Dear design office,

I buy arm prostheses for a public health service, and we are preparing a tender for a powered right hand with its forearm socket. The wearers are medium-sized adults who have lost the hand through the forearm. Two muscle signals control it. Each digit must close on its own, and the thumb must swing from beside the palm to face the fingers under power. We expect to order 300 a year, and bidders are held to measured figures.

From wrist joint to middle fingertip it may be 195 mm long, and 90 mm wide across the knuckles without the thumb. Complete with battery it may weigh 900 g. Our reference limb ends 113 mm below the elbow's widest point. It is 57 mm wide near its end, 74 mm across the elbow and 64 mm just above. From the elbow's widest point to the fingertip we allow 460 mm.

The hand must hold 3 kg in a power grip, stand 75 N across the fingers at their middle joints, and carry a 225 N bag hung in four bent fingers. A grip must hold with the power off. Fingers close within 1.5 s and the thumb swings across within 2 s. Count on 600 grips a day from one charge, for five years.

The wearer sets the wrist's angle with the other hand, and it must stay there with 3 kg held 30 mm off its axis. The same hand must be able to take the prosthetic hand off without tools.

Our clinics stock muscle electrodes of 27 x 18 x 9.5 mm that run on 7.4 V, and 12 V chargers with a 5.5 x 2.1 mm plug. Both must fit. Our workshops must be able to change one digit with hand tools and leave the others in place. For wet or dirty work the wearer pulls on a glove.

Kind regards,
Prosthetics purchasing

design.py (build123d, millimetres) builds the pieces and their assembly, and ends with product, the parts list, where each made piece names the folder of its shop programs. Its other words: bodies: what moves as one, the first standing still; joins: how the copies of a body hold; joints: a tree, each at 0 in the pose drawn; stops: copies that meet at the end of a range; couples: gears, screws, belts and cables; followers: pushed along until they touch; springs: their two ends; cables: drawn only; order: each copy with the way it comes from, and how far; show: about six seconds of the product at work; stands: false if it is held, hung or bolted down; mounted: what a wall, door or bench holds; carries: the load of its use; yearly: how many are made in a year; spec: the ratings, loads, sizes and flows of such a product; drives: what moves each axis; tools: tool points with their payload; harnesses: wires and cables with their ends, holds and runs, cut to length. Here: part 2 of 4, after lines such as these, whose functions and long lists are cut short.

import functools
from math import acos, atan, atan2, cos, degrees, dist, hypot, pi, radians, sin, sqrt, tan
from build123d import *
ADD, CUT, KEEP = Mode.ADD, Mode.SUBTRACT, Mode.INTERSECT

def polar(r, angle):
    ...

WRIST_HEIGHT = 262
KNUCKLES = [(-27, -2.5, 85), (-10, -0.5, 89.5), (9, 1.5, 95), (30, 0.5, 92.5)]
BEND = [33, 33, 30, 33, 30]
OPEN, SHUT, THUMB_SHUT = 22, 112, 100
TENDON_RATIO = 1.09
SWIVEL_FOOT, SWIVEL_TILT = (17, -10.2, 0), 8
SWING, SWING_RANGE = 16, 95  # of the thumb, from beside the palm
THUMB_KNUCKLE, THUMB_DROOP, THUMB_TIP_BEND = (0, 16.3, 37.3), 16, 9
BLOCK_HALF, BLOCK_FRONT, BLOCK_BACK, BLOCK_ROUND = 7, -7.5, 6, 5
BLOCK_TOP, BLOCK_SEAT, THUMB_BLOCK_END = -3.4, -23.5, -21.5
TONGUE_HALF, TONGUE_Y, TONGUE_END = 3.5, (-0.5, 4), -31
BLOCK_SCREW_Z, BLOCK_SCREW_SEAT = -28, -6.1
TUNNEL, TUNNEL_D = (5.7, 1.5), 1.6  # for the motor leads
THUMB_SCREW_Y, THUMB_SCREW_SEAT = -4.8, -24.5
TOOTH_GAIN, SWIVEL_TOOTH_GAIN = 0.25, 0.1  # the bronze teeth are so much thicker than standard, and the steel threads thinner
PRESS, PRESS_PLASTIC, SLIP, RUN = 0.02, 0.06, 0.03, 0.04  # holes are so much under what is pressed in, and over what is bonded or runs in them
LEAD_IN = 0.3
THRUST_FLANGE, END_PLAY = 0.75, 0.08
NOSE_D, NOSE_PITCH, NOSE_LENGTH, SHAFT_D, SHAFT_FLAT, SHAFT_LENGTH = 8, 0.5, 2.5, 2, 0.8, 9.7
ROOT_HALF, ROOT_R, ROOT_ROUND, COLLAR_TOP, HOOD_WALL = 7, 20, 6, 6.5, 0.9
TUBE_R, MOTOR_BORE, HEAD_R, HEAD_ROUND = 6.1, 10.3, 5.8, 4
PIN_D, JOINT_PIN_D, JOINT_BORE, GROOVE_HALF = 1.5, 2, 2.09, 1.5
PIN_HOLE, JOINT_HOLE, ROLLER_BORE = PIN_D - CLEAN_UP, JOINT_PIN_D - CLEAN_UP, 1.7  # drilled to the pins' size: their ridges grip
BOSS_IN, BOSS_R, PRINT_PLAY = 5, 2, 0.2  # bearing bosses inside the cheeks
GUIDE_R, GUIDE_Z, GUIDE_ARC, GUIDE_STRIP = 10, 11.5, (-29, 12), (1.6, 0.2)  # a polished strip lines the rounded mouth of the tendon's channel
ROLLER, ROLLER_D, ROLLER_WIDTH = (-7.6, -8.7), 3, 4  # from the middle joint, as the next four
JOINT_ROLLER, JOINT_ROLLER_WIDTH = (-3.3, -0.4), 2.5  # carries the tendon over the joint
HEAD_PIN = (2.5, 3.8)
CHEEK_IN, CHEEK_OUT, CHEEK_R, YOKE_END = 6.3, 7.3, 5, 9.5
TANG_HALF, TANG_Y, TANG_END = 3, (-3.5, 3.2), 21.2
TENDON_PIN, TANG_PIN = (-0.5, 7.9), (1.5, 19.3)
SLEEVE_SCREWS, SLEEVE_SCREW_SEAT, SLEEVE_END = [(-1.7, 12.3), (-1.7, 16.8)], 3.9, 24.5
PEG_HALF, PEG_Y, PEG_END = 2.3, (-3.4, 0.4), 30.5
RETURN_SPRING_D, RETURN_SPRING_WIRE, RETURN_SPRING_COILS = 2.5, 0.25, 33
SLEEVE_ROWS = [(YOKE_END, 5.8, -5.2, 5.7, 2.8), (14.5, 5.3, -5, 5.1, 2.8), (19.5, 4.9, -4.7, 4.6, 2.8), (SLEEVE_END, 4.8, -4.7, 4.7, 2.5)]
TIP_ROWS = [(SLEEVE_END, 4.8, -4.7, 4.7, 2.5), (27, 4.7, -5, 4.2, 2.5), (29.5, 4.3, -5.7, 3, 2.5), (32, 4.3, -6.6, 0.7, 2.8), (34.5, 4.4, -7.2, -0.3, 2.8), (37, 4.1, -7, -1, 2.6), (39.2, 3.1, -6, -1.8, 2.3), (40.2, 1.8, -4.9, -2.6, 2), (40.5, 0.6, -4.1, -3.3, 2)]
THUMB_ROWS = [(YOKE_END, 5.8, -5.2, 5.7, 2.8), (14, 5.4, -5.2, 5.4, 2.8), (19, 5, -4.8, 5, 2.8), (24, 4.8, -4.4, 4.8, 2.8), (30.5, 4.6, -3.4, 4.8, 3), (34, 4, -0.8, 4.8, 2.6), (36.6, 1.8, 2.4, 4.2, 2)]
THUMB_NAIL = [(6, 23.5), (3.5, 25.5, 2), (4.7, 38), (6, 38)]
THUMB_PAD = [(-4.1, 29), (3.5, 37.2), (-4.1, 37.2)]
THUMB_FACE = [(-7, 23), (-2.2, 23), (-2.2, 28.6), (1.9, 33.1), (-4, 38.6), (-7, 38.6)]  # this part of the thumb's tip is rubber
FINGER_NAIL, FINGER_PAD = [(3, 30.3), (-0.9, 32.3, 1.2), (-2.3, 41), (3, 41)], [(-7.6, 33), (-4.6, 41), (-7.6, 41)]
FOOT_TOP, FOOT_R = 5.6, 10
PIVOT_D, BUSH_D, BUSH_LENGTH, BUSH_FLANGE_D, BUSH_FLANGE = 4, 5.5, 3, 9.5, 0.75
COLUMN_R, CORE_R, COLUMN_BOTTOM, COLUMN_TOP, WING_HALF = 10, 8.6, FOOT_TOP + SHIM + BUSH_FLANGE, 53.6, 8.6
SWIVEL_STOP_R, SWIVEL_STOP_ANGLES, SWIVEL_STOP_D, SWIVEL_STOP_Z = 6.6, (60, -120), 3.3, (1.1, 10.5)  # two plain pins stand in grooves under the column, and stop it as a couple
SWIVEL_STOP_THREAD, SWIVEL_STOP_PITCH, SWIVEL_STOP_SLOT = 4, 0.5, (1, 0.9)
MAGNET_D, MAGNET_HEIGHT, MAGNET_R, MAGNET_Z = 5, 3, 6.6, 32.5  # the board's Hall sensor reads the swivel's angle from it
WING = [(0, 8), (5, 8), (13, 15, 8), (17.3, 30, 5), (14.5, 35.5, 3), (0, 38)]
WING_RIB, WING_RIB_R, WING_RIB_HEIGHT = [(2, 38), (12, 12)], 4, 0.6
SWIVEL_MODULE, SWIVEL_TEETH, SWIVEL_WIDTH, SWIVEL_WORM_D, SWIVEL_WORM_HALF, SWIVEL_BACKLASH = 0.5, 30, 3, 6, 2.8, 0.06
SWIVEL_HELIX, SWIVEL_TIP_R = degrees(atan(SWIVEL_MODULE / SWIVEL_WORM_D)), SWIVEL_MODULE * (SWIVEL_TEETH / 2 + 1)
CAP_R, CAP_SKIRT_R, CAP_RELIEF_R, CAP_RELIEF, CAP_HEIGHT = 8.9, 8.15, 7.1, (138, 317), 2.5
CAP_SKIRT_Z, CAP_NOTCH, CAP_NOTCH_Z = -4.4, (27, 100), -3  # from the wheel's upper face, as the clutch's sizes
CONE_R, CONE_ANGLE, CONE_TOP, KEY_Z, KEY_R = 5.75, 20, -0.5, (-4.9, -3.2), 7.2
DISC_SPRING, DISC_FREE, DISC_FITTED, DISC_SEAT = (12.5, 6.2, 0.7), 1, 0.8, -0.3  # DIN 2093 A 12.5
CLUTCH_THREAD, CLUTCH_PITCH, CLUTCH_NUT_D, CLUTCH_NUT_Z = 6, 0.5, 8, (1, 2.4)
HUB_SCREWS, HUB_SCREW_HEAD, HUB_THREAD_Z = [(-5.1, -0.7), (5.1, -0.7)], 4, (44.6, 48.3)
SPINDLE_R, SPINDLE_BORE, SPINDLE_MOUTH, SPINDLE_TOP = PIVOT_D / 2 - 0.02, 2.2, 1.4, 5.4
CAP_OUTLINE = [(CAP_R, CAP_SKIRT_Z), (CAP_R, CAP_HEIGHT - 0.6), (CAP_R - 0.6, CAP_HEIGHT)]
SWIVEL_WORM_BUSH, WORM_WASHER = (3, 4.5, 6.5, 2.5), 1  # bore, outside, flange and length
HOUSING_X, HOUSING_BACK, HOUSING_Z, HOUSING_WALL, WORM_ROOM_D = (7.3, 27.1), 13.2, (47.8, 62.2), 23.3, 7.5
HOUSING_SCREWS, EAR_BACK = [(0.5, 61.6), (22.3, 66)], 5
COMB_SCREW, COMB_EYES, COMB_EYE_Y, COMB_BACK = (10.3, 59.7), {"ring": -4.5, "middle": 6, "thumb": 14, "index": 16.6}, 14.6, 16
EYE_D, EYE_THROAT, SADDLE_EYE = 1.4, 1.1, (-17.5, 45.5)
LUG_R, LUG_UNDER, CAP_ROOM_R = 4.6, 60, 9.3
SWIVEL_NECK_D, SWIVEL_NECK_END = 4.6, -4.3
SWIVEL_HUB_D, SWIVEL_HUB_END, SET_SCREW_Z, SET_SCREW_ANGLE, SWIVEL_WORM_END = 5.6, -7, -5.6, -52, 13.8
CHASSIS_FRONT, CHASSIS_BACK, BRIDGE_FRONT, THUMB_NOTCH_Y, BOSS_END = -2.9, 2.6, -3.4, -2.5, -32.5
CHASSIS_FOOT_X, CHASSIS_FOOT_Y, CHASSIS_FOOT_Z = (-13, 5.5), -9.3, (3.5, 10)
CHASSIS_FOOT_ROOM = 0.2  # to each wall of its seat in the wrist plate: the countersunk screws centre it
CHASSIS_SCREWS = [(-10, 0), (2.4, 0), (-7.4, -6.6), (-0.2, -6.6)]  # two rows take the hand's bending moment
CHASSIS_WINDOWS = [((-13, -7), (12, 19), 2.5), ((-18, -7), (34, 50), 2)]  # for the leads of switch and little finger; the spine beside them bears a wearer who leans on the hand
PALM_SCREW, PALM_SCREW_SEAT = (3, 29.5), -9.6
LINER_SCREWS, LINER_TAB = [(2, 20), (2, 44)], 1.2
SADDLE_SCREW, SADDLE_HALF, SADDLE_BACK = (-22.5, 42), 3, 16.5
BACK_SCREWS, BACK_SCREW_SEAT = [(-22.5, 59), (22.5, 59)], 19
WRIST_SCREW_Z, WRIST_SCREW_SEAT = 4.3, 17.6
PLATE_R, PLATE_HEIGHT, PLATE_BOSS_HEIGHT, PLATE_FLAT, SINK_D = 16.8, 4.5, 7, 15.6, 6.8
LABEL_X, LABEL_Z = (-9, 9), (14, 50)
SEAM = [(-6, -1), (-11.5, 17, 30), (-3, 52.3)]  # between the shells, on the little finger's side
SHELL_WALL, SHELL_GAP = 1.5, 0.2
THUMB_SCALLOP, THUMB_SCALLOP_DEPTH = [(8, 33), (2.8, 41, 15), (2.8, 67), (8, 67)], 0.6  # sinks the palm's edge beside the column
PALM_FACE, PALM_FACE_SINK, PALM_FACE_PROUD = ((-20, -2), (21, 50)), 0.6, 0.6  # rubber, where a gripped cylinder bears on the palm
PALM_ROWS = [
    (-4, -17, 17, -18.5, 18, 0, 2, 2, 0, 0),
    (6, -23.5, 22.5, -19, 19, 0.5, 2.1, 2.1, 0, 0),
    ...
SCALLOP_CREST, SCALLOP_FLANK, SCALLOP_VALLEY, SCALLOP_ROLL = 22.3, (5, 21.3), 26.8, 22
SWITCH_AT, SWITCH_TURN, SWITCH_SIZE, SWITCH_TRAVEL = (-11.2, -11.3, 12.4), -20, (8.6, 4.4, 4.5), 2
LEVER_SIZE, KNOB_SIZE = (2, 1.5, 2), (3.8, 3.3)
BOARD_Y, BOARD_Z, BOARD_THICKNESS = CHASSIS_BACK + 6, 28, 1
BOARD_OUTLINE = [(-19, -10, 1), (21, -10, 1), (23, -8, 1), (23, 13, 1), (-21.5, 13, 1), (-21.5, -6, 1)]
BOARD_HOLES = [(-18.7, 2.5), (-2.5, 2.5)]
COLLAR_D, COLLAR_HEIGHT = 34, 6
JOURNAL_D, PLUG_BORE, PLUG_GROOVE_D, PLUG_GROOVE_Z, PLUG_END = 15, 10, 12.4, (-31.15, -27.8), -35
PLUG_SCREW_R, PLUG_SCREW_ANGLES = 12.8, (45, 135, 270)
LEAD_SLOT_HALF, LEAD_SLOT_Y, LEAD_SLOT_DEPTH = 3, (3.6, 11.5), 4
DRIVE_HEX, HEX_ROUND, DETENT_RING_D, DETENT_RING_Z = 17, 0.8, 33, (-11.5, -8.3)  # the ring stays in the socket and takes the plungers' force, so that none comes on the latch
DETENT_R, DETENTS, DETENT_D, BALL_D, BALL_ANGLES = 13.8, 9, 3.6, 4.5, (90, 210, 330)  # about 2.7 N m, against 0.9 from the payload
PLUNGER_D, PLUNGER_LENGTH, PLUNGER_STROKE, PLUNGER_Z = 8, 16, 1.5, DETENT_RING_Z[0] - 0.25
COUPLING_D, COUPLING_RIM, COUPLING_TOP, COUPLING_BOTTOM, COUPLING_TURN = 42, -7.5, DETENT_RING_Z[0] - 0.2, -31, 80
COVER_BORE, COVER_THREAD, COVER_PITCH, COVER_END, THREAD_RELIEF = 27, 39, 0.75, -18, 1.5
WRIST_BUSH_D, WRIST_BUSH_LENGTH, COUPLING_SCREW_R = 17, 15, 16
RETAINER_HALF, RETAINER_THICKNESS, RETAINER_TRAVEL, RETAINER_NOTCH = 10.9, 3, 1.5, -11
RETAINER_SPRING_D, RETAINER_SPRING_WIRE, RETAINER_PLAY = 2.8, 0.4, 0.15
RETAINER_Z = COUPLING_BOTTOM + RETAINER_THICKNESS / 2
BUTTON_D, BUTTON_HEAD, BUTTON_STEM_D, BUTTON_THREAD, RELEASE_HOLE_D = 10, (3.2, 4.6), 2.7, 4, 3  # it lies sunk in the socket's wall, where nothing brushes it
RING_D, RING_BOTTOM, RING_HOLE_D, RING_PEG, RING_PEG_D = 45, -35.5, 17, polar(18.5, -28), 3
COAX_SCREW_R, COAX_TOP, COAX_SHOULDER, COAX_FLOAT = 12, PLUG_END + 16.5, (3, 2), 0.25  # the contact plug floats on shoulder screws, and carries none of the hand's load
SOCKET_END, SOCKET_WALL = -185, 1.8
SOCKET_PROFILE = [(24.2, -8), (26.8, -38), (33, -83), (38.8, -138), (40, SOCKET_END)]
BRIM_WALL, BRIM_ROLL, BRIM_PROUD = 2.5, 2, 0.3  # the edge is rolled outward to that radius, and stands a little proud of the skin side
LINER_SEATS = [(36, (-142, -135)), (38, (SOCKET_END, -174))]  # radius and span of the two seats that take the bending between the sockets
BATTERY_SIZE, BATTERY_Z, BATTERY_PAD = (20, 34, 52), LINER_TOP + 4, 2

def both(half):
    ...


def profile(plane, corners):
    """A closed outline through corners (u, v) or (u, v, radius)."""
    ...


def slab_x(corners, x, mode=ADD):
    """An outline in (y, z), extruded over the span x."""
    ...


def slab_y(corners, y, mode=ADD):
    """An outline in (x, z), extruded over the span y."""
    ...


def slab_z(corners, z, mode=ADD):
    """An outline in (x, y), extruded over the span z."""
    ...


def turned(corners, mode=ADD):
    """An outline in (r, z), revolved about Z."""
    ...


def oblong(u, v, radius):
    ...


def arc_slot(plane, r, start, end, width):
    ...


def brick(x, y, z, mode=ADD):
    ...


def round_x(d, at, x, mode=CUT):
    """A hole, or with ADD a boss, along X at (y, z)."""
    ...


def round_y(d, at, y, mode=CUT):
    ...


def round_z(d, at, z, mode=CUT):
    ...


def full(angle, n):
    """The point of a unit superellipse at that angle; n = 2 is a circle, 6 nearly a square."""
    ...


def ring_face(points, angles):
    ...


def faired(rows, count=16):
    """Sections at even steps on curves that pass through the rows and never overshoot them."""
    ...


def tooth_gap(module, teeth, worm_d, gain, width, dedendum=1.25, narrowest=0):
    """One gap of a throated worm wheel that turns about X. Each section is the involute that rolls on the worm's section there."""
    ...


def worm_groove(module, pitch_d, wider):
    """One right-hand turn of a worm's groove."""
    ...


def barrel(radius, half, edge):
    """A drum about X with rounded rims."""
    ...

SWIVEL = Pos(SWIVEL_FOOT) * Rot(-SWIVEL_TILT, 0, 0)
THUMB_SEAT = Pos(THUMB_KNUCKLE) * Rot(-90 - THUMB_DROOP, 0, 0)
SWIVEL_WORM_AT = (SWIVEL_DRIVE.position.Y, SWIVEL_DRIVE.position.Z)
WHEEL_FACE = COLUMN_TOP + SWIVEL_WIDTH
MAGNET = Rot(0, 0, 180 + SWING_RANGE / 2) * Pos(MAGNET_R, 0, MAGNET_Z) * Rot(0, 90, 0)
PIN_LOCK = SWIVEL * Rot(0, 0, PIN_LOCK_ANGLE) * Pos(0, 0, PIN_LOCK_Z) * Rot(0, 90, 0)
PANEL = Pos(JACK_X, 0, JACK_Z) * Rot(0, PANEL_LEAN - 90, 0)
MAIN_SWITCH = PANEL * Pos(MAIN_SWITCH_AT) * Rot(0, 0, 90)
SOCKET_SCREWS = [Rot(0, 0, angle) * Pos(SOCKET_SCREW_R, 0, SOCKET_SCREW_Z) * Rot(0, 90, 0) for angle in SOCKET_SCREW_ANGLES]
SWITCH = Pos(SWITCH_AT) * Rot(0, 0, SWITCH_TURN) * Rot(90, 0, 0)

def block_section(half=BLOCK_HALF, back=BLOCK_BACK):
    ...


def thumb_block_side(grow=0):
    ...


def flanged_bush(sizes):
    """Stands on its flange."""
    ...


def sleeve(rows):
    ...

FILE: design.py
def make_outer_segment():
    with BuildPart() as segment:
        add(sleeve(SLEEVE_ROWS))
        slab_x([(0, YOKE_END), (4.6, YOKE_END), (TANG_Y[1], 18), (0, 18)], both(GROOVE_HALF), CUT)  # the spring swings up here
        slab_z(oblong(both(PEG_HALF), PEG_Y, 0.8), (SLEEVE_END, PEG_END))
    return segment.part


def fingertip_body():
    with BuildPart() as body:
        loft(faired(TIP_ROWS))
        slab_x(FINGER_NAIL, both(CHEEK_OUT), CUT)
        slab_x(FINGER_PAD, both(CHEEK_OUT), CUT)
    return body.part


def make_fingertip():
    with BuildPart() as tip:
        add(fingertip_body())
        slab_z(oblong(both(PEG_HALF), PEG_Y, 0.8), (SLEEVE_END, PEG_END), CUT)
    return tip.part


def thumb_tip_body():
    with BuildPart() as body:
        add(sleeve(THUMB_ROWS))
        slab_x(THUMB_NAIL, both(CHEEK_OUT), CUT)
        slab_x(THUMB_PAD, both(CHEEK_OUT), CUT)
    return body.part


def make_thumb_tip():
    with BuildPart() as tip:
        add(thumb_tip_body())
        slab_x(THUMB_FACE, both(CHEEK_OUT), CUT)
    return tip.part


def make_thumb_face():
    with BuildPart() as face:
        add(thumb_tip_body())
        slab_x(THUMB_FACE, both(CHEEK_OUT), KEEP)
    return face.part


def cord_roller(width):
    with BuildPart() as roller:
        round_z(ROLLER_D, (0, 0), (0, width), ADD)
        Hole(ROLLER_BORE / 2)
    return roller.part


def make_tendon_roller():
    return cord_roller(ROLLER_WIDTH)


def make_joint_roller():
    return cord_roller(JOINT_ROLLER_WIDTH)


def make_tendon_guide():
    """Origin at the centre of its curve. Both ends fall away from the tendon"""
    width, thickness = GUIDE_STRIP
    with BuildPart() as strip:
        with BuildSketch(Plane.YZ):
            Circle(GUIDE_R + thickness)
            Circle(GUIDE_R, mode=CUT)
            Polygon(*fan(*GUIDE_ARC), align=None, mode=KEEP)
        extrude(amount=width / 2, both=True)
    return strip.part


def coil(d, wire, length):
    with BuildPart() as spring:
        round_z(d, (0, 0), (0, length), ADD)
        Hole(d / 2 - wire)
    return spring.part


def spring_ends(bend):
    """The two pins of a return spring, from the middle joint."""
    return Vector(0, *HEAD_PIN), (Rot(TENDON_RATIO * (bend - OPEN), 0, 0) * Pos(0, *TANG_PIN)).position


def spring_length(bend):
    near, far = spring_ends(bend)
    return (far - near).length - PIN_D


def make_return_spring():
    return coil(RETURN_SPRING_D, RETURN_SPRING_WIRE, spring_length(BEND[0]))


# Thumb swivel
def fan(start, end):
    return [(0, 0), *[polar(20, a) for a in (start, (start + end) / 2, end)]]


def hub_key(grow=0):
    """The cross under the swivel hub, which keys it to the column."""
    half, reach, radius = 2.4 + grow, KEY_R + 1, 1.6 - grow
    low, high = (HUB_SCREWS[0][1] + v for v in both(half))
    arm = [(half, -5 - grow), (half, low, radius), (reach, low), (reach, high), (half, high, radius), (half, reach)]
    with BuildSketch() as key:
        add(profile(Plane.XY, arm + [(-x, *rest) for x, *rest in arm[::-1]]))
        Circle(KEY_R + grow, mode=KEEP)
    return key.sketch


def make_thumb_column():
    skirt, top, (rib_start, rib_end) = COLUMN_BOTTOM - 0.6, COLUMN_TOP - 0.3, (Vector(0, *p) for p in WING_RIB)
    with BuildPart() as swing:
        add(Pos(THUMB_KNUCKLE) * barrel(ROOT_R + 0.5, ROOT_HALF + 0.4, ROOT_ROUND))
        brick(both(40), both(40), (0, THUMB_KNUCKLE[2] + 1), KEEP)
    with BuildPart() as ribs:  # blend the wing into the column
        with Locations(*[Pos(x, 0, 0) * along(rib_start, rib_end) for x in both(WING_HALF + WING_RIB_HEIGHT - WING_RIB_R)]):
            round_z(2 * WING_RIB_R, (0, 0), (0, dist(*WING_RIB)), ADD)
        slab_x(WING, both(COLUMN_R), KEEP)
    with BuildPart() as tooth:  # stands in the cap's notch
        round_z(2 * CORE_R, (0, 0), (top - 2, top), ADD)
        slab_z(fan(CAP_NOTCH[0] + 1, CAP_NOTCH[1] - 1), (0, top), KEEP)
    with BuildPart() as pocket:
        slab_x(thumb_block_side(0.3), both(COLUMN_R))
        slab_z(block_section(BLOCK_HALF + 0.15, COLUMN_R), both(30), KEEP)
    with BuildPart() as column:
        turned([(0, COLUMN_BOTTOM), (COLUMN_R - 1.5, COLUMN_BOTTOM), (COLUMN_R - 1.5, skirt), (COLUMN_R - 0.5, skirt), (COLUMN_R, 30), (COLUMN_R, 46.5), (CORE_R, 48), (CORE_R, top - 2), (CAP_RELIEF_R, top), (0, top)])
        slab_x(WING, both(WING_HALF))
        add([ribs.part, tooth.part])
        add(swing.part, mode=CUT)  # the hood swings here
        add(THUMB_SEAT * pocket.part, mode=CUT)
        slab_x([(20, 33.5), (-3.3, 37, 5), (-3.3, 48.2, 5), (20, 45)], (BLOCK_HALF - 1, COLUMN_R), CUT)  # the block's side shows here
        with Locations(THUMB_SEAT):
            round_z(3.3, (0, THUMB_SCREW_Y), (THUMB_SCREW_SEAT, THUMB_BLOCK_END))
            round_z(6, (0, THUMB_SCREW_Y), (-35, THUMB_SCREW_SEAT))
        slab_z([(1.6, -1.6, 1.2), (1.6, 2, 1.2), (-3, 6.2, 1.2), (-6.4, 3.6, 1), (-1.6, 0.8), (-1.6, -1.6, 1.2)], (44, COLUMN_TOP), CUT)  # way for the leads
        extrude(Pos(0, 0, WHEEL_FACE + KEY_Z[0]) * hub_key(0.05), SWIVEL_WIDTH, dir=(0, 0, 1), mode=CUT)
        for at in HUB_SCREWS:
            round_z(2.2, at, (47, COLUMN_TOP))
            round_z(3, at, (47, 50.3))
        round_z(BUSH_D - PRESS_PLASTIC, (0, 0), (COLUMN_BOTTOM, COLUMN_BOTTOM + 4.5))
        short = degrees(PRINT_PLAY / SWIVEL_STOP_R)
        for angle in SWIVEL_STOP_ANGLES:
            groove = arc_slot(Plane.XY, SWIVEL_STOP_R, angle + 90 + short, angle + 90 + SWING_RANGE - short, SWIVEL_STOP_D + 2 * PRINT_PLAY)
            extrude(groove, SWIVEL_STOP_Z[1] + 0.7, dir=(0, 0, 1), mode=CUT)
        with Locations(MAGNET):
            round_z(MAGNET_D + PRINT_PLAY, (0, 0), (0, 2 * MAGNET_HEIGHT))
    return column.part


def swivel_stop_outline():
    (low, top), r, crest = SWIVEL_STOP_Z, SWIVEL_STOP_D / 2, SWIVEL_STOP_THREAD / 2
    return [(r - LEAD_IN, top), (r, top - LEAD_IN), (r, FOOT_TOP + 0.3), (crest, FOOT_TOP - 0.1), (crest, low)]


def make_swivel_stop_pin():
    """Screwed up through the thumb's foot once the column stands on it"""
    (low, top), (width, depth) = SWIVEL_STOP_Z, SWIVEL_STOP_SLOT
    with BuildPart() as pin:
        turned([(0, top), *swivel_stop_outline(), (0, low)])
        brick(both(SWIVEL_STOP_THREAD), both(width / 2), (low, low + depth), CUT)
    return pin.part


def cone(z):
    return CONE_R - (z + SWIVEL_WIDTH) * tan(radians(CONE_ANGLE)), z


def swivel_wheel_bore():
    seat = DISC_SPRING[0] / 2 + 0.1
    return [(r, z + SWIVEL_WIDTH) for r, z in (cone(-SWIVEL_WIDTH), cone(DISC_SEAT), (seat, DISC_SEAT), (seat, 0))]


def make_swivel_wheel():
    """Throated by a hob that is fed in radially."""
    gap = tooth_gap(SWIVEL_MODULE, SWIVEL_TEETH, SWIVEL_WORM_D, SWIVEL_TOOTH_GAIN, SWIVEL_WIDTH)
    with BuildPart() as wheel:
        turned([(SWIVEL_TIP_R, 0), *swivel_wheel_bore(), (SWIVEL_TIP_R, SWIVEL_WIDTH)])
        with PolarLocations(0, SWIVEL_TEETH, 180 / SWIVEL_TEETH - 90):
            add(Pos(0, 0, SWIVEL_WIDTH / 2) * Rot(0, -90, 0) * gap, mode=CUT)
    return wheel.part


def swivel_hub_outline():
    r = CLUTCH_THREAD / 2
    return [(SPINDLE_R - LEAD_IN, SPINDLE_TOP), (SPINDLE_R, SPINDLE_TOP - LEAD_IN), (SPINDLE_R, CAP_HEIGHT), (r, CAP_HEIGHT), (r, CONE_TOP), cone(CONE_TOP), cone(KEY_Z[1]), (KEY_R, KEY_Z[1]), (KEY_R, KEY_Z[0])]


def make_swivel_hub():
    """Origin on the swivel wheel's upper face. The hollow spindle carries the thumb's leads along the axis."""
    bore, (low, top) = SPINDLE_BORE / 2, KEY_Z
    with BuildPart() as hub:
        turned([(0, SPINDLE_TOP), *swivel_hub_outline()[:-2], (0, top)])
        extrude(Pos(0, 0, low) * hub_key(), top - low, dir=(0, 0, 1))
        turned([(0, low), (bore + SPINDLE_MOUTH, low), (bore, low + SPINDLE_MOUTH), (bore, SPINDLE_TOP), (0, SPINDLE_TOP)], CUT)
        for at in HUB_SCREWS:
            round_z(HUB_SCREW_HEAD, at, (top, 0))
            with Locations((*at, top)):
                CounterSinkHole(1.1, HUB_SCREW_HEAD / 2, top - low, 90)
    return hub.part


def make_thumb_cap():
    """Origin on the swivel wheel's upper face. Keyed to the column, it keeps a slipping wheel from turning the clutch's nut."""
    bore, recess, web = CLUTCH_THREAD / 2 + 0.05, CLUTCH_NUT_D / 2 + 0.25, DISC_SEAT + DISC_FITTED
    with BuildPart() as cap:
        turned([(bore, web), (CAP_SKIRT_R, web), (CAP_SKIRT_R, CAP_SKIRT_Z), *CAP_OUTLINE, (recess, CAP_HEIGHT), (recess, CLUTCH_NUT_Z[0]), (bore, CLUTCH_NUT_Z[0])])
        with BuildSketch():  # relief for the worm
            Polygon(*fan(*CAP_RELIEF), align=None)
            Circle(CAP_RELIEF_R, mode=CUT)
        extrude(amount=-CAP_SKIRT_Z, both=True, mode=CUT)
        slab_z(fan(*CAP_NOTCH), (CAP_SKIRT_Z, CAP_NOTCH_Z), CUT)
    return cap.part


def make_swivel_worm_bush():
    return flanged_bush(SWIVEL_WORM_BUSH)


SWIVEL_BUSH_FACES = (HOUSING_WALL - SWIVEL_FOOT[0] - THRUST_FLANGE, HOUSING_X[1] - SWIVEL_FOOT[0] + THRUST_FLANGE)
SWIVEL_SEAT, SWIVEL_NUT = SWIVEL_BUSH_FACES[0] - END_PLAY / 2, SWIVEL_BUSH_FACES[1] + END_PLAY / 2


def swivel_worm_outline():
    tip_r, hub_r, neck_r, half = SWIVEL_WORM_D / 2 + SWIVEL_MODULE, SWIVEL_HUB_D / 2, SWIVEL_NECK_D / 2, SWIVEL_WORM_HALF
    journal = (SWIVEL_WORM_BUSH[0] - RUN) / 2
    return [(0, SWIVEL_HUB_END), (hub_r, SWIVEL_HUB_END), (hub_r, SWIVEL_NECK_END), (neck_r, SWIVEL_NECK_END), (neck_r, -half), (tip_r, -half), (tip_r, half), (neck_r, half), (neck_r, SWIVEL_SEAT),
            (journal, SWIVEL_SEAT), (journal, SWIVEL_NUT), (1, SWIVEL_NUT), (1, SWIVEL_WORM_END - 0.3), (0.7, SWIVEL_WORM_END), (0, SWIVEL_WORM_END)]  # M2 on its end


def make_swivel_worm():
    groove = worm_groove(SWIVEL_MODULE, SWIVEL_WORM_D, SWIVEL_TOOTH_GAIN + SWIVEL_BACKLASH)
    with BuildPart() as worm:
        turned(swivel_worm_outline())
        for turn in range(-2, 3):
            add(Pos(0, 0, (turn - 0.25) * pi * SWIVEL_MODULE) * Rot(0, 0, -90) * groove, mode=CUT)
        round_z(SHAFT_D + 0.02, (0, 0), (SWIVEL_HUB_END, 1))
        with Locations(Rot(0, 0, SET_SCREW_ANGLE)):
            round_x(1.6, (0, SET_SCREW_Z), (0, SWIVEL_HUB_D / 2))  # M1.6
    return worm.part


def make_swivel_housing():
    (x0, x1), (z0, z1), ((left_x, left_z), (right_x, right_z)) = HOUSING_X, HOUSING_Z, HOUSING_SCREWS
    with BuildPart() as housing:
        extrude(profile(Plane(SWIVEL).offset(LUG_UNDER), [(-LUG_R, 8), (-LUG_R, -LUG_R, LUG_R - 0.1), (LUG_R, -LUG_R, LUG_R - 0.1), (LUG_R, 8)]), 4, dir=Plane(SWIVEL).z_dir)  # upper pivot
        brick(HOUSING_X, both(20), (z1, z1 + 5), CUT)
        brick(HOUSING_X, (CHASSIS_BACK, HOUSING_BACK), HOUSING_Z)
        slab_y([(x0, left_z - 3), (left_x - 3, left_z - 3, 2), (left_x - 3, left_z + 3, 2), (left_x + 3, left_z + 3, 1), (x0 - 2, z1, 1.6), (x0, z1)], (CHASSIS_BACK, EAR_BACK))
        slab_y([(right_x - 3, z1), (right_x - 3, right_z + 3, 2), (right_x + 3, right_z + 3, 2), (right_x + 3, z1)], (CHASSIS_BACK, EAR_BACK))
        with Locations(SWIVEL):
            round_z(2 * CAP_ROOM_R, (0, 0), (40, LUG_UNDER))
            round_z(BUSH_D, (0, 0), (LUG_UNDER, LUG_UNDER + 4))
        round_x(NOSE_D, SWIVEL_WORM_AT, (x0, x0 + NOSE_LENGTH + 0.5))  # M8 x 0.5
        round_x(WORM_ROOM_D, SWIVEL_WORM_AT, (x0, HOUSING_WALL))
        round_x(SWIVEL_WORM_BUSH[1] - PRESS, SWIVEL_WORM_AT, HOUSING_X)
        round_y(2.5, (SWIVEL_FOOT[0] + SET_SCREW_Z, SWIVEL_WORM_AT[1]), (SWIVEL_WORM_AT[0], HOUSING_BACK))  # for the set screw's key
        round_y(2.5, BACK_SCREWS[1], (HOUSING_BACK - 4.8, HOUSING_BACK))  # M2.5
        round_y(2.05, BACK_SCREWS[1], (HOUSING_BACK - 5.8, HOUSING_BACK))
        round_y(2, COMB_SCREW, (HOUSING_BACK - 4, HOUSING_BACK))  # M2
        round_y(1.6, COMB_SCREW, (HOUSING_BACK - 4.8, HOUSING_BACK))
        for screw in HOUSING_SCREWS:
            round_y(2.7, screw, (CHASSIS_BACK, EAR_BACK))
    return housing.part


def make_motor_saddle():
    """Holds the swivel motor's tail and takes a screw of the back shell"""
    (x, foot_z), (y, z), top = SADDLE_SCREW, SWIVEL_WORM_AT, BACK_SCREWS[0][1] + 3
    span, (eye_x, eye_z) = (x - SADDLE_HALF, x + SADDLE_HALF), SADDLE_EYE
    with BuildPart() as saddle:
        slab_x([(CHASSIS_BACK, foot_z - 3), (EAR_BACK, foot_z - 3), (EAR_BACK, foot_z + 2.8), (11, foot_z + 2.8, 2), (SADDLE_BACK, z - 1, 4), (SADDLE_BACK, top), (5.5, top, 2), (CHASSIS_BACK, z + 5.5)], span)
        round_x(MOTOR_BORE, (y, z), span)
        brick(span, (0, y), (z - 2.8, z + 2.8), CUT)
        brick(span, (y - 1.3, y + 1.3), (z - 6.9, z), CUT)
        round_y(3.5, BACK_SCREWS[0], (SADDLE_BACK - 4.6, SADDLE_BACK))
        round_y(2.7, SADDLE_SCREW, (0, EAR_BACK))
        brick((x, eye_x + 1.6), (CHASSIS_BACK, EAR_BACK), (eye_z - 1.9, eye_z + 1.9))  # grips the little finger's leads
        round_y(EYE_D, SADDLE_EYE, (0, EAR_BACK))
        brick((eye_x, 0), (0, EAR_BACK), (eye_z - EYE_THROAT / 2, eye_z + EYE_THROAT / 2), CUT)
    return saddle.part


def make_lead_comb():
    """The leads of four digits are pressed into its eyes"""
    span = (COMB_SCREW[1] - 2.2, COMB_SCREW[1] + 2.2)
    with BuildPart() as comb:
        slab_y(oblong((COMB_EYES["ring"] - 2, COMB_EYES["index"] + 1.9), span, 0.8), (HOUSING_BACK, COMB_BACK))
        for x in COMB_EYES.values():
            round_z(EYE_D, (x, COMB_EYE_Y), span)
            brick((x - EYE_THROAT / 2, x + EYE_THROAT / 2), (COMB_EYE_Y, COMB_BACK), span, CUT)
        round_y(2.2, COMB_SCREW, (HOUSING_BACK, COMB_BACK))
    return comb.part


# Palm
def chassis_outline():
    (lx, _, lz), (rx, _, rz), (mx, _, mz), (ix, _, iz) = KNUCKLES
    (x0, x1), z0, half = CHASSIS_FOOT_X, CHASSIS_FOOT_Z[0], BLOCK_HALF
    return [(x0, z0), (x1, z0), (x1, mz + BOSS_END, 1.6), (ix - half, mz + BOSS_END, 1.6), (ix - half, iz + BOSS_END), (ix + half, iz + BOSS_END, 2),
            (ix + half, iz + BLOCK_SEAT), (mx + half, iz + BLOCK_SEAT, 1.6), (mx + half, mz + BLOCK_SEAT), (mx - half, mz + BLOCK_SEAT), (mx - half, rz + BLOCK_SEAT, 1.6), (rx - half, rz + BLOCK_SEAT),
            (rx - half, lz + BLOCK_SEAT, 1.6), (lx - half, lz + BLOCK_SEAT), (lx - half, lz + BOSS_END + 5, 2), (lx - half + 2.5, lz + BOSS_END), (-28, 36, 10), (-19, 13, 5), (x0, 7, 1.6)]

def make_chassis():
    narrow = [(-BLOCK_HALF, 5.7), (-4.5, BLOCK_HALF), (-5.2, BLOCK_HALF), both(BLOCK_HALF)]  # the palm shell's tabs lie beside three of the bosses
    with BuildPart() as chassis:
        brick(both(40), (CHASSIS_FRONT, CHASSIS_BACK), (0, 75))
        brick(CHASSIS_FOOT_X, (CHASSIS_FOOT_Y, 0), CHASSIS_FOOT_Z)
        brick((KNUCKLES[2][0], KNUCKLES[3][0]), (BRIDGE_FRONT, 0), (KNUCKLES[2][2] + BOSS_END, KNUCKLES[3][2] + BLOCK_SEAT))
        for (x, y, z), (left, right) in zip(KNUCKLES, narrow):
            with BuildSketch(Plane.XY.offset(z + BOSS_END)):
                add(profile(Plane.XY, [(x - BLOCK_HALF, CHASSIS_BACK), (x - BLOCK_HALF, y + BLOCK_FRONT, BLOCK_ROUND), (x + BLOCK_HALF, y + BLOCK_FRONT, BLOCK_ROUND), (x + BLOCK_HALF, CHASSIS_BACK)]))
                with Locations((x + (left + right) / 2, 0)):
                    Rectangle(right - left, 30, mode=KEEP)
            extrude(amount=BLOCK_SEAT - BOSS_END)
        slab_y(chassis_outline(), both(15), KEEP)
        for window in CHASSIS_WINDOWS:
            slab_y(oblong(*window), both(15), CUT)
        for x, y, z in KNUCKLES:
            slab_y(oblong((x - TONGUE_HALF - 0.05, x + TONGUE_HALF + 0.05), (z + TONGUE_END - 0.3, z), 2), (y + TONGUE_Y[0], CHASSIS_BACK), CUT)
            slab_y(oblong((x - 5.2, x + 5.2), (z + BLOCK_SEAT - 1.8, z), 1.6), (y + TONGUE_Y[0], CHASSIS_BACK), CUT)  # lead-in
            round_y(3.2, (x, z + BLOCK_SCREW_Z), both(15))
            round_y(6, (x, z + BLOCK_SCREW_Z), (-15, y + BLOCK_SCREW_SEAT))
        for (x, y, z), way in zip(KNUCKLES, LEAD_GROOVES):
            with BuildSketch(Plane.XZ.offset(-CHASSIS_BACK)):
                points = [Vector(x + TUNNEL[0], z + BLOCK_SEAT), *map(Vector, way)]
                for a, b in zip(points, points[1:]):
                    SlotCenterPoint((a + b) / 2, b, LEAD_GROOVE)
            extrude(amount=CHASSIS_BACK - y - TUNNEL[1] + 1, mode=CUT)
        slab_y(oblong((SWIVEL_FOOT[0] - 1.7, SWIVEL_FOOT[0] + 1.7), (58, 65.5), 1.6), (THUMB_NOTCH_Y, CHASSIS_BACK), CUT)  # for the thumb's leads
        round_y(3, PALM_SCREW, both(15))  # M3
        for at in (HOUSING_SCREWS[0], SADDLE_SCREW):
            round_y(2.5, at, both(15))  # M2.5
        round_y(2.5, HOUSING_SCREWS[1], (CHASSIS_BACK - 4.3, CHASSIS_BACK))  # M2.5
        round_y(2.05, HOUSING_SCREWS[1], (CHASSIS_BACK - 5, CHASSIS_BACK))
        for at in LINER_SCREWS + STANDOFFS:
            round_y(2, at, both(15))  # M2
        for at in CHASSIS_SCREWS:
            round_z(3, at, (0, 11))  # M3
            round_z(2.5, at, (0, 12.5))
    return chassis.part


LEAD_GROOVE, LEAD_GROOVES = 2.7, [[(-21.3, 55), (-16, 48)], [(-4.3, 62.5)], [(14.7, 67.5)], [(35.7, 65)]]  # behind the bosses
STANDOFFS = [(x, BOARD_Z + z) for x, z in BOARD_HOLES]


def countersunk():
    """For ISO 10642 M3, down from the current place."""
    CounterSinkHole(1.6, SINK_D / 2, PLATE_HEIGHT, 90)


def make_wrist_plate():
    foot_x, foot_y, edge = SWIVEL_FOOT[0], SWIVEL_FOOT[1] + 0.7, CHASSIS_FOOT_X[1] + 0.5
    with BuildPart() as plate:
        round_z(2 * PLATE_R, (0, 0), (0, PLATE_HEIGHT), ADD)
        brick((-PLATE_FLAT, 20), (-20, PLATE_FLAT), (0, PLATE_HEIGHT), KEEP)
        slab_z([(edge, foot_y - FOOT_R, 1), (foot_x + FOOT_R, foot_y - FOOT_R, FOOT_R - 0.1), (foot_x + FOOT_R, foot_y + FOOT_R, FOOT_R - 0.1), (edge, foot_y + FOOT_R)], (0, PLATE_BOSS_HEIGHT))  # the thumb's foot
        with Locations(SWIVEL):
            brick((edge - foot_x, 15), (-15, FOOT_R + 0.5), (FOOT_TOP, 12), CUT)
        brick(both(3.5), (LEAD_SLOT_Y[1], PLATE_FLAT), (0, PLATE_BOSS_HEIGHT))
        slab_z(oblong((-20, edge + 1.3), (CHASSIS_FOOT_Y - CHASSIS_FOOT_ROOM, CHASSIS_BACK + CHASSIS_FOOT_ROOM), 1.6), (CHASSIS_FOOT_Z[0], 8), CUT)  # seat of the chassis
        slab_z(oblong(both(LEAD_SLOT_HALF), LEAD_SLOT_Y, 2.1), (0, 8), CUT)
        round_y(2.5, (0, WRIST_SCREW_Z), (LEAD_SLOT_Y[1] - 1, PLATE_FLAT))  # M2.5
        with Locations(SWIVEL):
            round_z(PIVOT_D + 0.02, (0, 0), (-2, 8))
            for angle in SWIVEL_STOP_ANGLES:
                round_z(SWIVEL_STOP_THREAD, polar(SWIVEL_STOP_R, angle), (-2, 8))  # M4 x 0.5
        with Locations(PIN_LOCK):
            round_z(2.5, (0, 0), (0, FOOT_R + 1))  # M2.5
        with Locations(*[(*polar(PLUG_SCREW_R, a), PLATE_HEIGHT) for a in PLUG_SCREW_ANGLES]):
            countersunk()
        with Locations(*[Location((*at, 0), (180, 0, 0)) for at in CHASSIS_SCREWS]):
            countersunk()
    return plate.part


@functools.cache
def palm_body(inset=0):
    """The outside of both shells, or the room that lies inset within it."""
    crests, (reach, rise), (little, *_, index) = [], SCALLOP_FLANK, map(Vector, KNUCKLES)
    for knuckle, following in zip(map(Vector, KNUCKLES[::-1]), [*map(Vector, KNUCKLES[-2::-1]), None]):
        crests += [knuckle + (reach, rise), knuckle + (0, SCALLOP_CREST), knuckle + (-reach, rise)]
        if following is not None:
            crests.append((knuckle + following) / 2 + (0, SCALLOP_VALLEY - (knuckle - following).X / 2))
    crests = [index + (8.6, 16), *crests, little + (-8.6, 16)]
    _, x0, x1, _, y1, mid, n_back = PALM_ROWS[-2][:7]
    scallops = [((2 * x - x0 - x1) / (x1 - x0), (y - mid) / (y1 - mid), z) for x, y, z in crests]
    scallop_at = {degrees(atan2((1 - abs(u) ** n_back) ** (1 / n_back), u)): (u, v, z) for u, v, z in scallops}
    angles = [-54, -36, -18, 0, 16, *scallop_at, 167, *range(180, 306, 18)]
    sections = []
    for z, x0, x1, y0, y1, mid, n_back, n_palm, slant, depth in PALM_ROWS:
        points = []
        for angle in angles:
            u, v = full(angle, n_back if 0 < angle < 180 else n_palm)
            if angle in scallop_at:  # past its knuckle each scallop rolls in, round the hood
                crest_u, crest_v, crest_z = scallop_at[angle]
                u, v = u + depth * (crest_u - u), v + depth * (crest_v * cos(min(max(z - crest_z, 0), 15) / SCALLOP_ROLL) - v)
            x = (x0 + x1 + u * (x1 - x0)) / 2
            points.append(Vector(x, mid + v * (y1 - mid if v > 0 else mid - y0 - slant * min(x, 10)), z))
        inward = [Vector(0, 0, 1).cross((b - p).normalized() + (p - a).normalized()).normalized() for a, p, b in zip([points[-1], *points], points, [*points[1:], points[0]])]
        sections.append(ring_face([p + way * inset for p, way in zip(points, inward)], angles))
    with BuildPart() as body:
        loft(sections)
    return body.part


def make_back_shell():
    little, index = KNUCKLES[0], KNUCKLES[3]
    valleys = [(a[0] + b[0]) / 2 for a, b in zip(KNUCKLES, KNUCKLES[1:])]
    with BuildPart() as bosses:
        for at, foot in zip(BACK_SCREWS, (SADDLE_BACK, HOUSING_BACK)):
            round_y(7.4, at, (foot, 25), ADD)
        brick(both(4), (PLATE_FLAT, 25), (0, 8))
    with BuildPart() as label:
        slab_y(oblong(LABEL_X, LABEL_Z, 1.5), (10, 30))
        add(palm_body(0.35), mode=CUT)
    with BuildPart() as shell:
        add(palm_body())
        add(palm_body(SHELL_WALL) - bosses.part, mode=CUT)
        brick(both(50), both(50), (-5, 0), CUT)
        slab_x([(-30, -1), *SEAM, (little[1] - 0.5, 110), (-30, 110)], (-50, 0), CUT)
        slab_x([(-30, -1), (1.2, -1), (1.2, 8), (5.8, 38, 10), (5.8, 50, 3), (index[1] - 1, 56, 3), (index[1] - 1, 110), (-30, 110)], (0, 50), CUT)  # open round the thumb
        brick((0, index[0] + BLOCK_HALF + SHELL_GAP), (-10, CHASSIS_BACK), (50, 110), CUT)
        for (x, y, z), span in zip(KNUCKLES, zip([-50, *valleys], [*valleys, 50])):
            rim = lambda reach: (y + polar(reach, OPEN)[0], z - 0.6 + polar(reach, OPEN)[1])
            slab_x([(y - 4, z - 8), (*rim(2), 5), rim(30), (rim(30)[0], 115), (y - 4, 115)], span, CUT)
        for a, b in zip(KNUCKLES, KNUCKLES[1:]):
            half = max((b[0] - a[0]) / 2 - 8.6, 0.8)
            slab_y(oblong(((a[0] + b[0]) / 2 - half, (a[0] + b[0]) / 2 + half), (min(a[2], b[2]) + 3, 120), half - 0.1), (0, 30), CUT)  # notches between the knuckles
        add(label.part, mode=CUT)
        for at, seat in [*[(at, BACK_SCREW_SEAT) for at in BACK_SCREWS], ((0, WRIST_SCREW_Z), WRIST_SCREW_SEAT)]:
            round_y(2.8, at, (10, 30))
            round_y(5.2, at, (seat, 30))
    return shell.part


def switch_pocket():
    """For a slide switch and its knob, at the current place."""
    length, width, height = SWITCH_SIZE
    brick(both(length / 2 + 0.15), both(width / 2 + 0.15), (-1, height), CUT)
    brick(both((KNOB_SIZE[0] + SWITCH_TRAVEL) / 2 + 0.5), both(KNOB_SIZE[1] / 2 + 0.3), (0, 12), CUT)


def palm_face_room(grow=0):
    """All that lies over the floor of the palm face's recess."""
    (x0, x1), (z0, z1) = PALM_FACE
    with BuildPart() as room:
        slab_y(oblong((x0 - grow, x1 + grow), (z0 - grow, z1 + grow), 3), (-20, 0))
        add(palm_body(PALM_FACE_SINK), mode=CUT)
    return room.part


def make_palm_face():
    """Stands a little proud of the palm shell, so that it grips first."""
    with BuildPart() as face:
        add(palm_face_room())
        add(palm_body(-PALM_FACE_PROUD), mode=KEEP)
    return face.part


def make_palm_shell():
    edge = [(-45, 0), (5.2, 0), (5.2, 7), (6.7, 8.5), (6.7, 33), (5.6, 38), (5.6, 59), (3.6, 61.5), (3.6, 65.7, 1), (-2.8, 65.7, 1), (-2.8, 56.8), (-14.7, 56.8), (-14.7, 61, 1), (-21.1, 61, 1), (-21.1, 52.3), (-45, 52.3)]
    length, width, height = SWITCH_SIZE
    with BuildPart() as bosses:
        round_y(7.2, PALM_SCREW, (-20, CHASSIS_FRONT), ADD)
        brick((-27, -20), (-20, CHASSIS_FRONT), (46, 47.5))  # rib that bears on the chassis
        with Locations(SWITCH):
            brick(both(length / 2 + 1.2), both(width / 2 + 1.2), (0.5, 12))
    with BuildPart() as scallop:
        slab_y(THUMB_SCALLOP, (-20, 0))
        add(palm_body(THUMB_SCALLOP_DEPTH), mode=CUT)
    with BuildPart() as shell:
        add(palm_body())
        extrude(profile(Plane(SWITCH).offset(2.5), oblong(both(6.3), both(4), 1)), height - 1.1, dir=Plane(SWITCH).z_dir)  # pad round the lever
        add(palm_body(SHELL_WALL) - bosses.part, mode=CUT)
        slab_y(edge, (-30, 0), KEEP)
        slab_x([(5, -1), *[(y - SHELL_GAP, *rest) for y, *rest in SEAM], (CHASSIS_FRONT - SHELL_GAP, 70), (5, 70)], (-50, -28), CUT)
        slab_x([(5, -1), *[(y - SHELL_GAP, *rest) for y, *rest in SEAM[:2]], (-5.2, 44), (5, 44)], (-28, -14), CUT)
        round_y(3.3, PALM_SCREW, (-20, 0))
        add(scallop.part, mode=CUT)
        add(palm_face_room(PRINT_PLAY), mode=CUT)
        round_y(6.2, PALM_SCREW, (-20, PALM_SCREW_SEAT))
        brick((PALM_SCREW[0], 8), (-20, PALM_SCREW_SEAT), (PALM_SCREW[1] - 3, PALM_SCREW[1] + 3), CUT)
        with Locations(SWITCH):
            switch_pocket()
    return shell.part


def make_thumb_liner():
    """Closes the palm behind the thumb column."""
    wall = lambda v, z: (SWIVEL_FOOT[1] + v / cos(radians(SWIVEL_TILT)) + z * tan(radians(SWIVEL_TILT)), z)
    near, far, edge = COLUMN_R + 0.5, COLUMN_R + 1.5, CHASSIS_FOOT_X[1] + 0.1
    low, high = PLATE_HEIGHT + 0.3, HOUSING_Z[0] - 0.3
    with BuildPart() as liner:
        slab_x([wall(near, low), wall(far, low), wall(far, high), wall(near, high)], (edge, 40))
        brick((HOUSING_X[1] + 0.3, 40), (CHASSIS_BACK + 1, wall(far, high)[0]), (high - 1, high))
        brick((HOUSING_X[1] + 1.7, 40), (CHASSIS_BACK + 1, CHASSIS_BACK + 2), (high - 1, 58))
        add(palm_body(SHELL_WALL + 0.3), mode=KEEP)
        slab_x([(1, 16), (CHASSIS_BACK + LINER_TAB, 16), wall(far, 18), wall(far, high), (1, high)], (edge, edge + 1))
        for x, z in LINER_SCREWS:
            slab_y([(edge + 1, z - 2.5), (x - 2.5, z - 2.5, 2), (x - 2.5, z + 2.5, 2), (edge + 1, z + 2.5)], (CHASSIS_BACK, CHASSIS_BACK + LINER_TAB))
            round_y(2.2, (x, z), (0, 10))
    return liner.part


def make_control_board():
    """Its Z points toward the palm: the chips lie on that side, the sockets on the other."""
    with BuildPart() as board:
        slab_z(BOARD_OUTLINE, (0, BOARD_THICKNESS))
        with Locations(*BOARD_HOLES):
            Hole(1.1)
    return board.part


# Wrist and socket
HEX_CORNER_R, HEX_END = DRIVE_HEX / 2 / cos(radians(30)) - 0.2, DETENT_RING_Z[0] + 0.1
PLUG_PROFILE = [(PLUG_GROOVE_D / 2 - 0.3, PLUG_END), (JOURNAL_D / 2 - 0.02, PLUG_END + 2.8), (JOURNAL_D / 2 - 0.02, HEX_END), (DRIVE_HEX / 2 - LEAD_IN, HEX_END), (HEX_CORNER_R, HEX_END + 0.8),
                (HEX_CORNER_R, -COLLAR_HEIGHT), (COLLAR_D / 2 - 0.4, -COLLAR_HEIGHT), (COLLAR_D / 2, 0.4 - COLLAR_HEIGHT), (COLLAR_D / 2, 0)]
COUPLING_R = COUPLING_D / 2 - 0.03
COVER_TOP = -COLLAR_HEIGHT - RETAINER_PLAY  # the collar runs clear, and bears here when the hand is pushed
COVER_PROFILE = [(COLLAR_D / 2 + 1, COVER_TOP), (COLLAR_D / 2 + 1.5, COUPLING_RIM), (COUPLING_R - 0.4, COUPLING_RIM), (COUPLING_R, COUPLING_RIM - 0.4), (COUPLING_R, COVER_END + 0.3)]
COVER_RECESS = [(DETENT_RING_D / 2 + 0.15, COUPLING_TOP), (DETENT_RING_D / 2 + 0.15, DETENT_RING_Z[1]), (COVER_BORE / 2, DETENT_RING_Z[1]), (COVER_BORE / 2, COVER_TOP)]
RING_GROOVES, RING_GROOVE = (-14, -20), (2, 0.5)  # key the bond


def hoop(r, z, mode=ADD):
    """A ring over the spans r and z."""
    turned([(r[0], z[0]), (r[1], z[0]), (r[1], z[1]), (r[0], z[1])], mode)


def make_wrist_plug():
    with BuildPart() as plug:
        turned([(PLUG_BORE / 2, PLUG_END), *PLUG_PROFILE, (PLUG_BORE / 2, 0)])
        hoop((PLUG_GROOVE_D / 2, JOURNAL_D), PLUG_GROOVE_Z, CUT)
        with PolarLocations(0, 6, 30):
            brick((DRIVE_HEX / 2, DRIVE_HEX), both(DRIVE_HEX / 2), (HEX_END, -COLLAR_HEIGHT), CUT)
        slab_z(oblong(both(LEAD_SLOT_HALF), (0, LEAD_SLOT_Y[1]), 2.1), (-LEAD_SLOT_DEPTH, 0), CUT)
        for angle in PLUG_SCREW_ANGLES:
            round_z(3, polar(PLUG_SCREW_R, angle), (-COLLAR_HEIGHT, 0))  # M3
    return plug.part


DETENT_RING_PROFILE = [(DETENT_RING_D / 2 - LEAD_IN, DETENT_RING_Z[1]), (DETENT_RING_D / 2, DETENT_RING_Z[1] - LEAD_IN), (DETENT_RING_D / 2, DETENT_RING_Z[0])]


def make_detent_ring():
    with BuildPart() as ring:
        turned([(0, DETENT_RING_Z[1]), *DETENT_RING_PROFILE, (0, DETENT_RING_Z[0])])
        slab_z([(*corner, HEX_ROUND) for corner in hex_corners(DRIVE_HEX + 2 * RUN)], DETENT_RING_Z, CUT)
        with Locations((0, 0, DETENT_RING_Z[0])), PolarLocations(DETENT_R, DETENTS, BALL_ANGLES[0]):
            Cone(DETENT_D / 2, 0, DETENT_D / 2, align=(Align.CENTER, Align.CENTER, Align.MIN), mode=CUT)
    return ring.part


def make_coupling_cover():
    r = COVER_THREAD / 2
    with BuildPart() as cover:
        turned([*COVER_PROFILE, (r, COVER_PROFILE[-1][1]), (r, COUPLING_TOP), *COVER_RECESS])  # M39 x 0.75
        hoop((r - 1, r + 0.1), (COUPLING_TOP - THREAD_RELIEF, COUPLING_TOP), CUT)
    return cover.part


def make_coupling_body():
    bore, r = WRIST_BUSH_D / 2, COVER_THREAD / 2
    with BuildPart() as body:
        turned([(bore, COUPLING_TOP - 0.5), (bore + 0.5, COUPLING_TOP), (r, COUPLING_TOP), (r, COVER_END), (COUPLING_R, COVER_END), (COUPLING_R, COUPLING_BOTTOM), (bore, COUPLING_BOTTOM)])
        hoop((r - 0.6, r), (COVER_END, COVER_END + THREAD_RELIEF), CUT)
        brick(both(RETAINER_HALF + RETAINER_PLAY), both(COUPLING_D), (COUPLING_BOTTOM, COUPLING_BOTTOM + RETAINER_THICKNESS + RETAINER_PLAY), CUT)
        for angle in BALL_ANGLES:
            round_z(PLUNGER_D, polar(DETENT_R, angle), (COUPLING_BOTTOM, 0))  # M8
        for x in both(COUPLING_SCREW_R):
            round_z(3, (x, 0), (COUPLING_BOTTOM, COUPLING_BOTTOM + 7))  # M3
            round_z(2.5, (x, 0), (COUPLING_BOTTOM, COUPLING_BOTTOM + 8.5))
    return body.part


def make_lamination_ring():
    inner, outer, (width, depth) = COUPLING_D / 2, RING_D / 2, RING_GROOVE
    with BuildPart() as ring:
        turned([(RING_HOLE_D / 2, RING_BOTTOM), (outer, RING_BOTTOM), (outer, COUPLING_RIM), (inner + 0.3, COUPLING_RIM), (inner, COUPLING_RIM - 0.3), (inner, COUPLING_BOTTOM), (RING_HOLE_D / 2, COUPLING_BOTTOM)])
        for z in RING_GROOVES:
            hoop((outer - depth, outer), (z, z + width), CUT)
        round_y(RELEASE_HOLE_D, (0, RETAINER_Z), (inner - 1, outer))
        round_z(RING_PEG_D + PRINT_PLAY, RING_PEG, (RING_BOTTOM, COUPLING_BOTTOM))
        for side in (-1, 1):
            round_z(3.2, (side * COUPLING_SCREW_R, 0), (RING_BOTTOM, COUPLING_BOTTOM))
            round_z(2.5, (0, side * COAX_SCREW_R), (RING_BOTTOM, COUPLING_BOTTOM))  # M2.5
    return ring.part


def make_retainer():
    """Lies in the plug's groove; pressed in by its button, it frees the hand"""
    with BuildPart() as slide:
        with BuildSketch():
            Circle(COUPLING_D / 2)
            with Locations((0, RETAINER_TRAVEL)):
                Circle(COUPLING_D / 2, mode=KEEP)
                Circle(JOURNAL_D / 2 + 0.3, mode=CUT)
            Rectangle(2 * RETAINER_HALF, COUPLING_D + 2, mode=KEEP)
            with Locations((0, RETAINER_NOTCH)):
                Rectangle(RETAINER_SPRING_D + 0.4, 15, align=(Align.CENTER, Align.MAX), mode=CUT)
        extrude(amount=RETAINER_THICKNESS)
        round_y(2, (0, RETAINER_THICKNESS / 2), (COUPLING_D / 2 - BUTTON_THREAD - 0.8, COUPLING_D))  # M2
        round_y(1.6, (0, RETAINER_THICKNESS / 2), (COUPLING_D / 2 - BUTTON_THREAD - 1.6, COUPLING_D))
    return slide.part


BUTTON_PROFILE = [(0.7, -BUTTON_THREAD), (1, LEAD_IN - BUTTON_THREAD), (1, 0), (BUTTON_STEM_D / 2, 0), (BUTTON_STEM_D / 2, BUTTON_HEAD[0]), (BUTTON_D / 2, BUTTON_HEAD[0]), (BUTTON_D / 2, BUTTON_HEAD[1])]
BUTTON_RELIEF, BUTTON_SLOT = (0.75, 1), (2.2, 0.5, 0.7)  # radius and width; half length, half width and depth


def make_release_button():
    (r, width), (length, half, depth), top = BUTTON_RELIEF, BUTTON_SLOT, BUTTON_HEAD[1]
    with BuildPart() as button:
        turned([(0, -BUTTON_THREAD), *BUTTON_PROFILE, (0, top)])
        hoop((r, 1), (-width, 0), CUT)
        slab_z(oblong(both(length), both(half), half - 0.02), (top - depth, top), CUT)
    return button.part


RETAINER_SPRING_LENGTH = COUPLING_D / 2 + RETAINER_NOTCH - 0.05


def make_retainer_spring():
    return coil(RETAINER_SPRING_D, RETAINER_SPRING_WIRE, RETAINER_SPRING_LENGTH)


def battery_outline(grow):
    return oblong(both(BATTERY_SIZE[0] / 2 + grow), both(BATTERY_SIZE[1] / 2 + grow), 2)


def make_forearm_socket():
    """Both sockets are one-offs, sized to their wearer's limb."""
    seat, (_, top) = RING_D / 2 + PRINT_PLAY, SOCKET_PROFILE[0]
    with BuildPart() as socket:
        with BuildSketch(Plane.XZ):
            with BuildLine():
                outside = Spline(*SOCKET_PROFILE)
                inside = Spline(*[(r - SOCKET_WALL, z) for r, z in SOCKET_PROFILE[1:]])
                Polyline(outside @ 0, (seat, top), (seat, RING_BOTTOM), (seat - 1.5, RING_BOTTOM), (seat - 1.5, RING_BOTTOM - 1.5), inside @ 0)
                Line(outside @ 1, inside @ 1)
            make_face()
        revolve(axis=Axis.Z)
        for r, (low, top) in LINER_SEATS:
            turned([(r + 0.6, low - 1), (r, low + 0.5), (r, top), (r + 1.4, top), (r + 1.4, low - 1)])
        brick(both(50), both(50), (-WRIST_HEIGHT, SOCKET_END), CUT)
        with Locations(PANEL):
            round_z(11.5, (0, 0), (0, 8))
        extrude(profile(Plane(MAIN_SWITCH).offset(5), oblong(both(6), both(3), 2)), 5, dir=Plane(MAIN_SWITCH).z_dir, taper=-25, mode=CUT)
        with Locations(Rot(0, 0, COUPLING_TURN)):
            round_y(BUTTON_D + 0.8, (0, RETAINER_Z), (20, 30))
            round_z(9, RING_PEG, (RING_BOTTOM - 2.5, RING_BOTTOM), ADD)
            round_z(RING_PEG_D, RING_PEG, (RING_BOTTOM, RING_BOTTOM + 3), ADD)  # clocks the ring and takes its torque
        with Locations(*SOCKET_SCREWS):
            round_z(3.3, (0, 0), (-3, 0))
            round_z(6.2, (0, 0), (0, 3))
    return socket.part


def rolled_edge(skin, count=48):
    """A round bead along the trim line of the socket's skin side, in a left and a right half."""
    trim = Wire([edge for edge in skin.edges() if edge.bounding_box().max.Z < SOCKET_END])
    places = [(p, skin.normal_at(p)) for p in (trim @ (k / count / 2) for k in range(2 * count))]
    centres = [p + inward * (BRIM_PROUD - BRIM_ROLL) for p, inward in places]
    aheads = [(b - a).normalized() for a, b in zip([centres[-1], *centres], [*centres[1:], centres[0]])]
    planes = [Plane(centre, x_dir=ahead.cross(ahead.cross(inward)), z_dir=ahead) for centre, ahead, (_, inward) in zip(centres, aheads, places)]
    halves = []
    for run in (planes[:count + 1], [*planes[count:], planes[0]]):
        with BuildPart() as bead:
            with BuildSketch(*run):
                Circle(BRIM_ROLL)
            loft()
        halves.append(bead.part)
    return halves
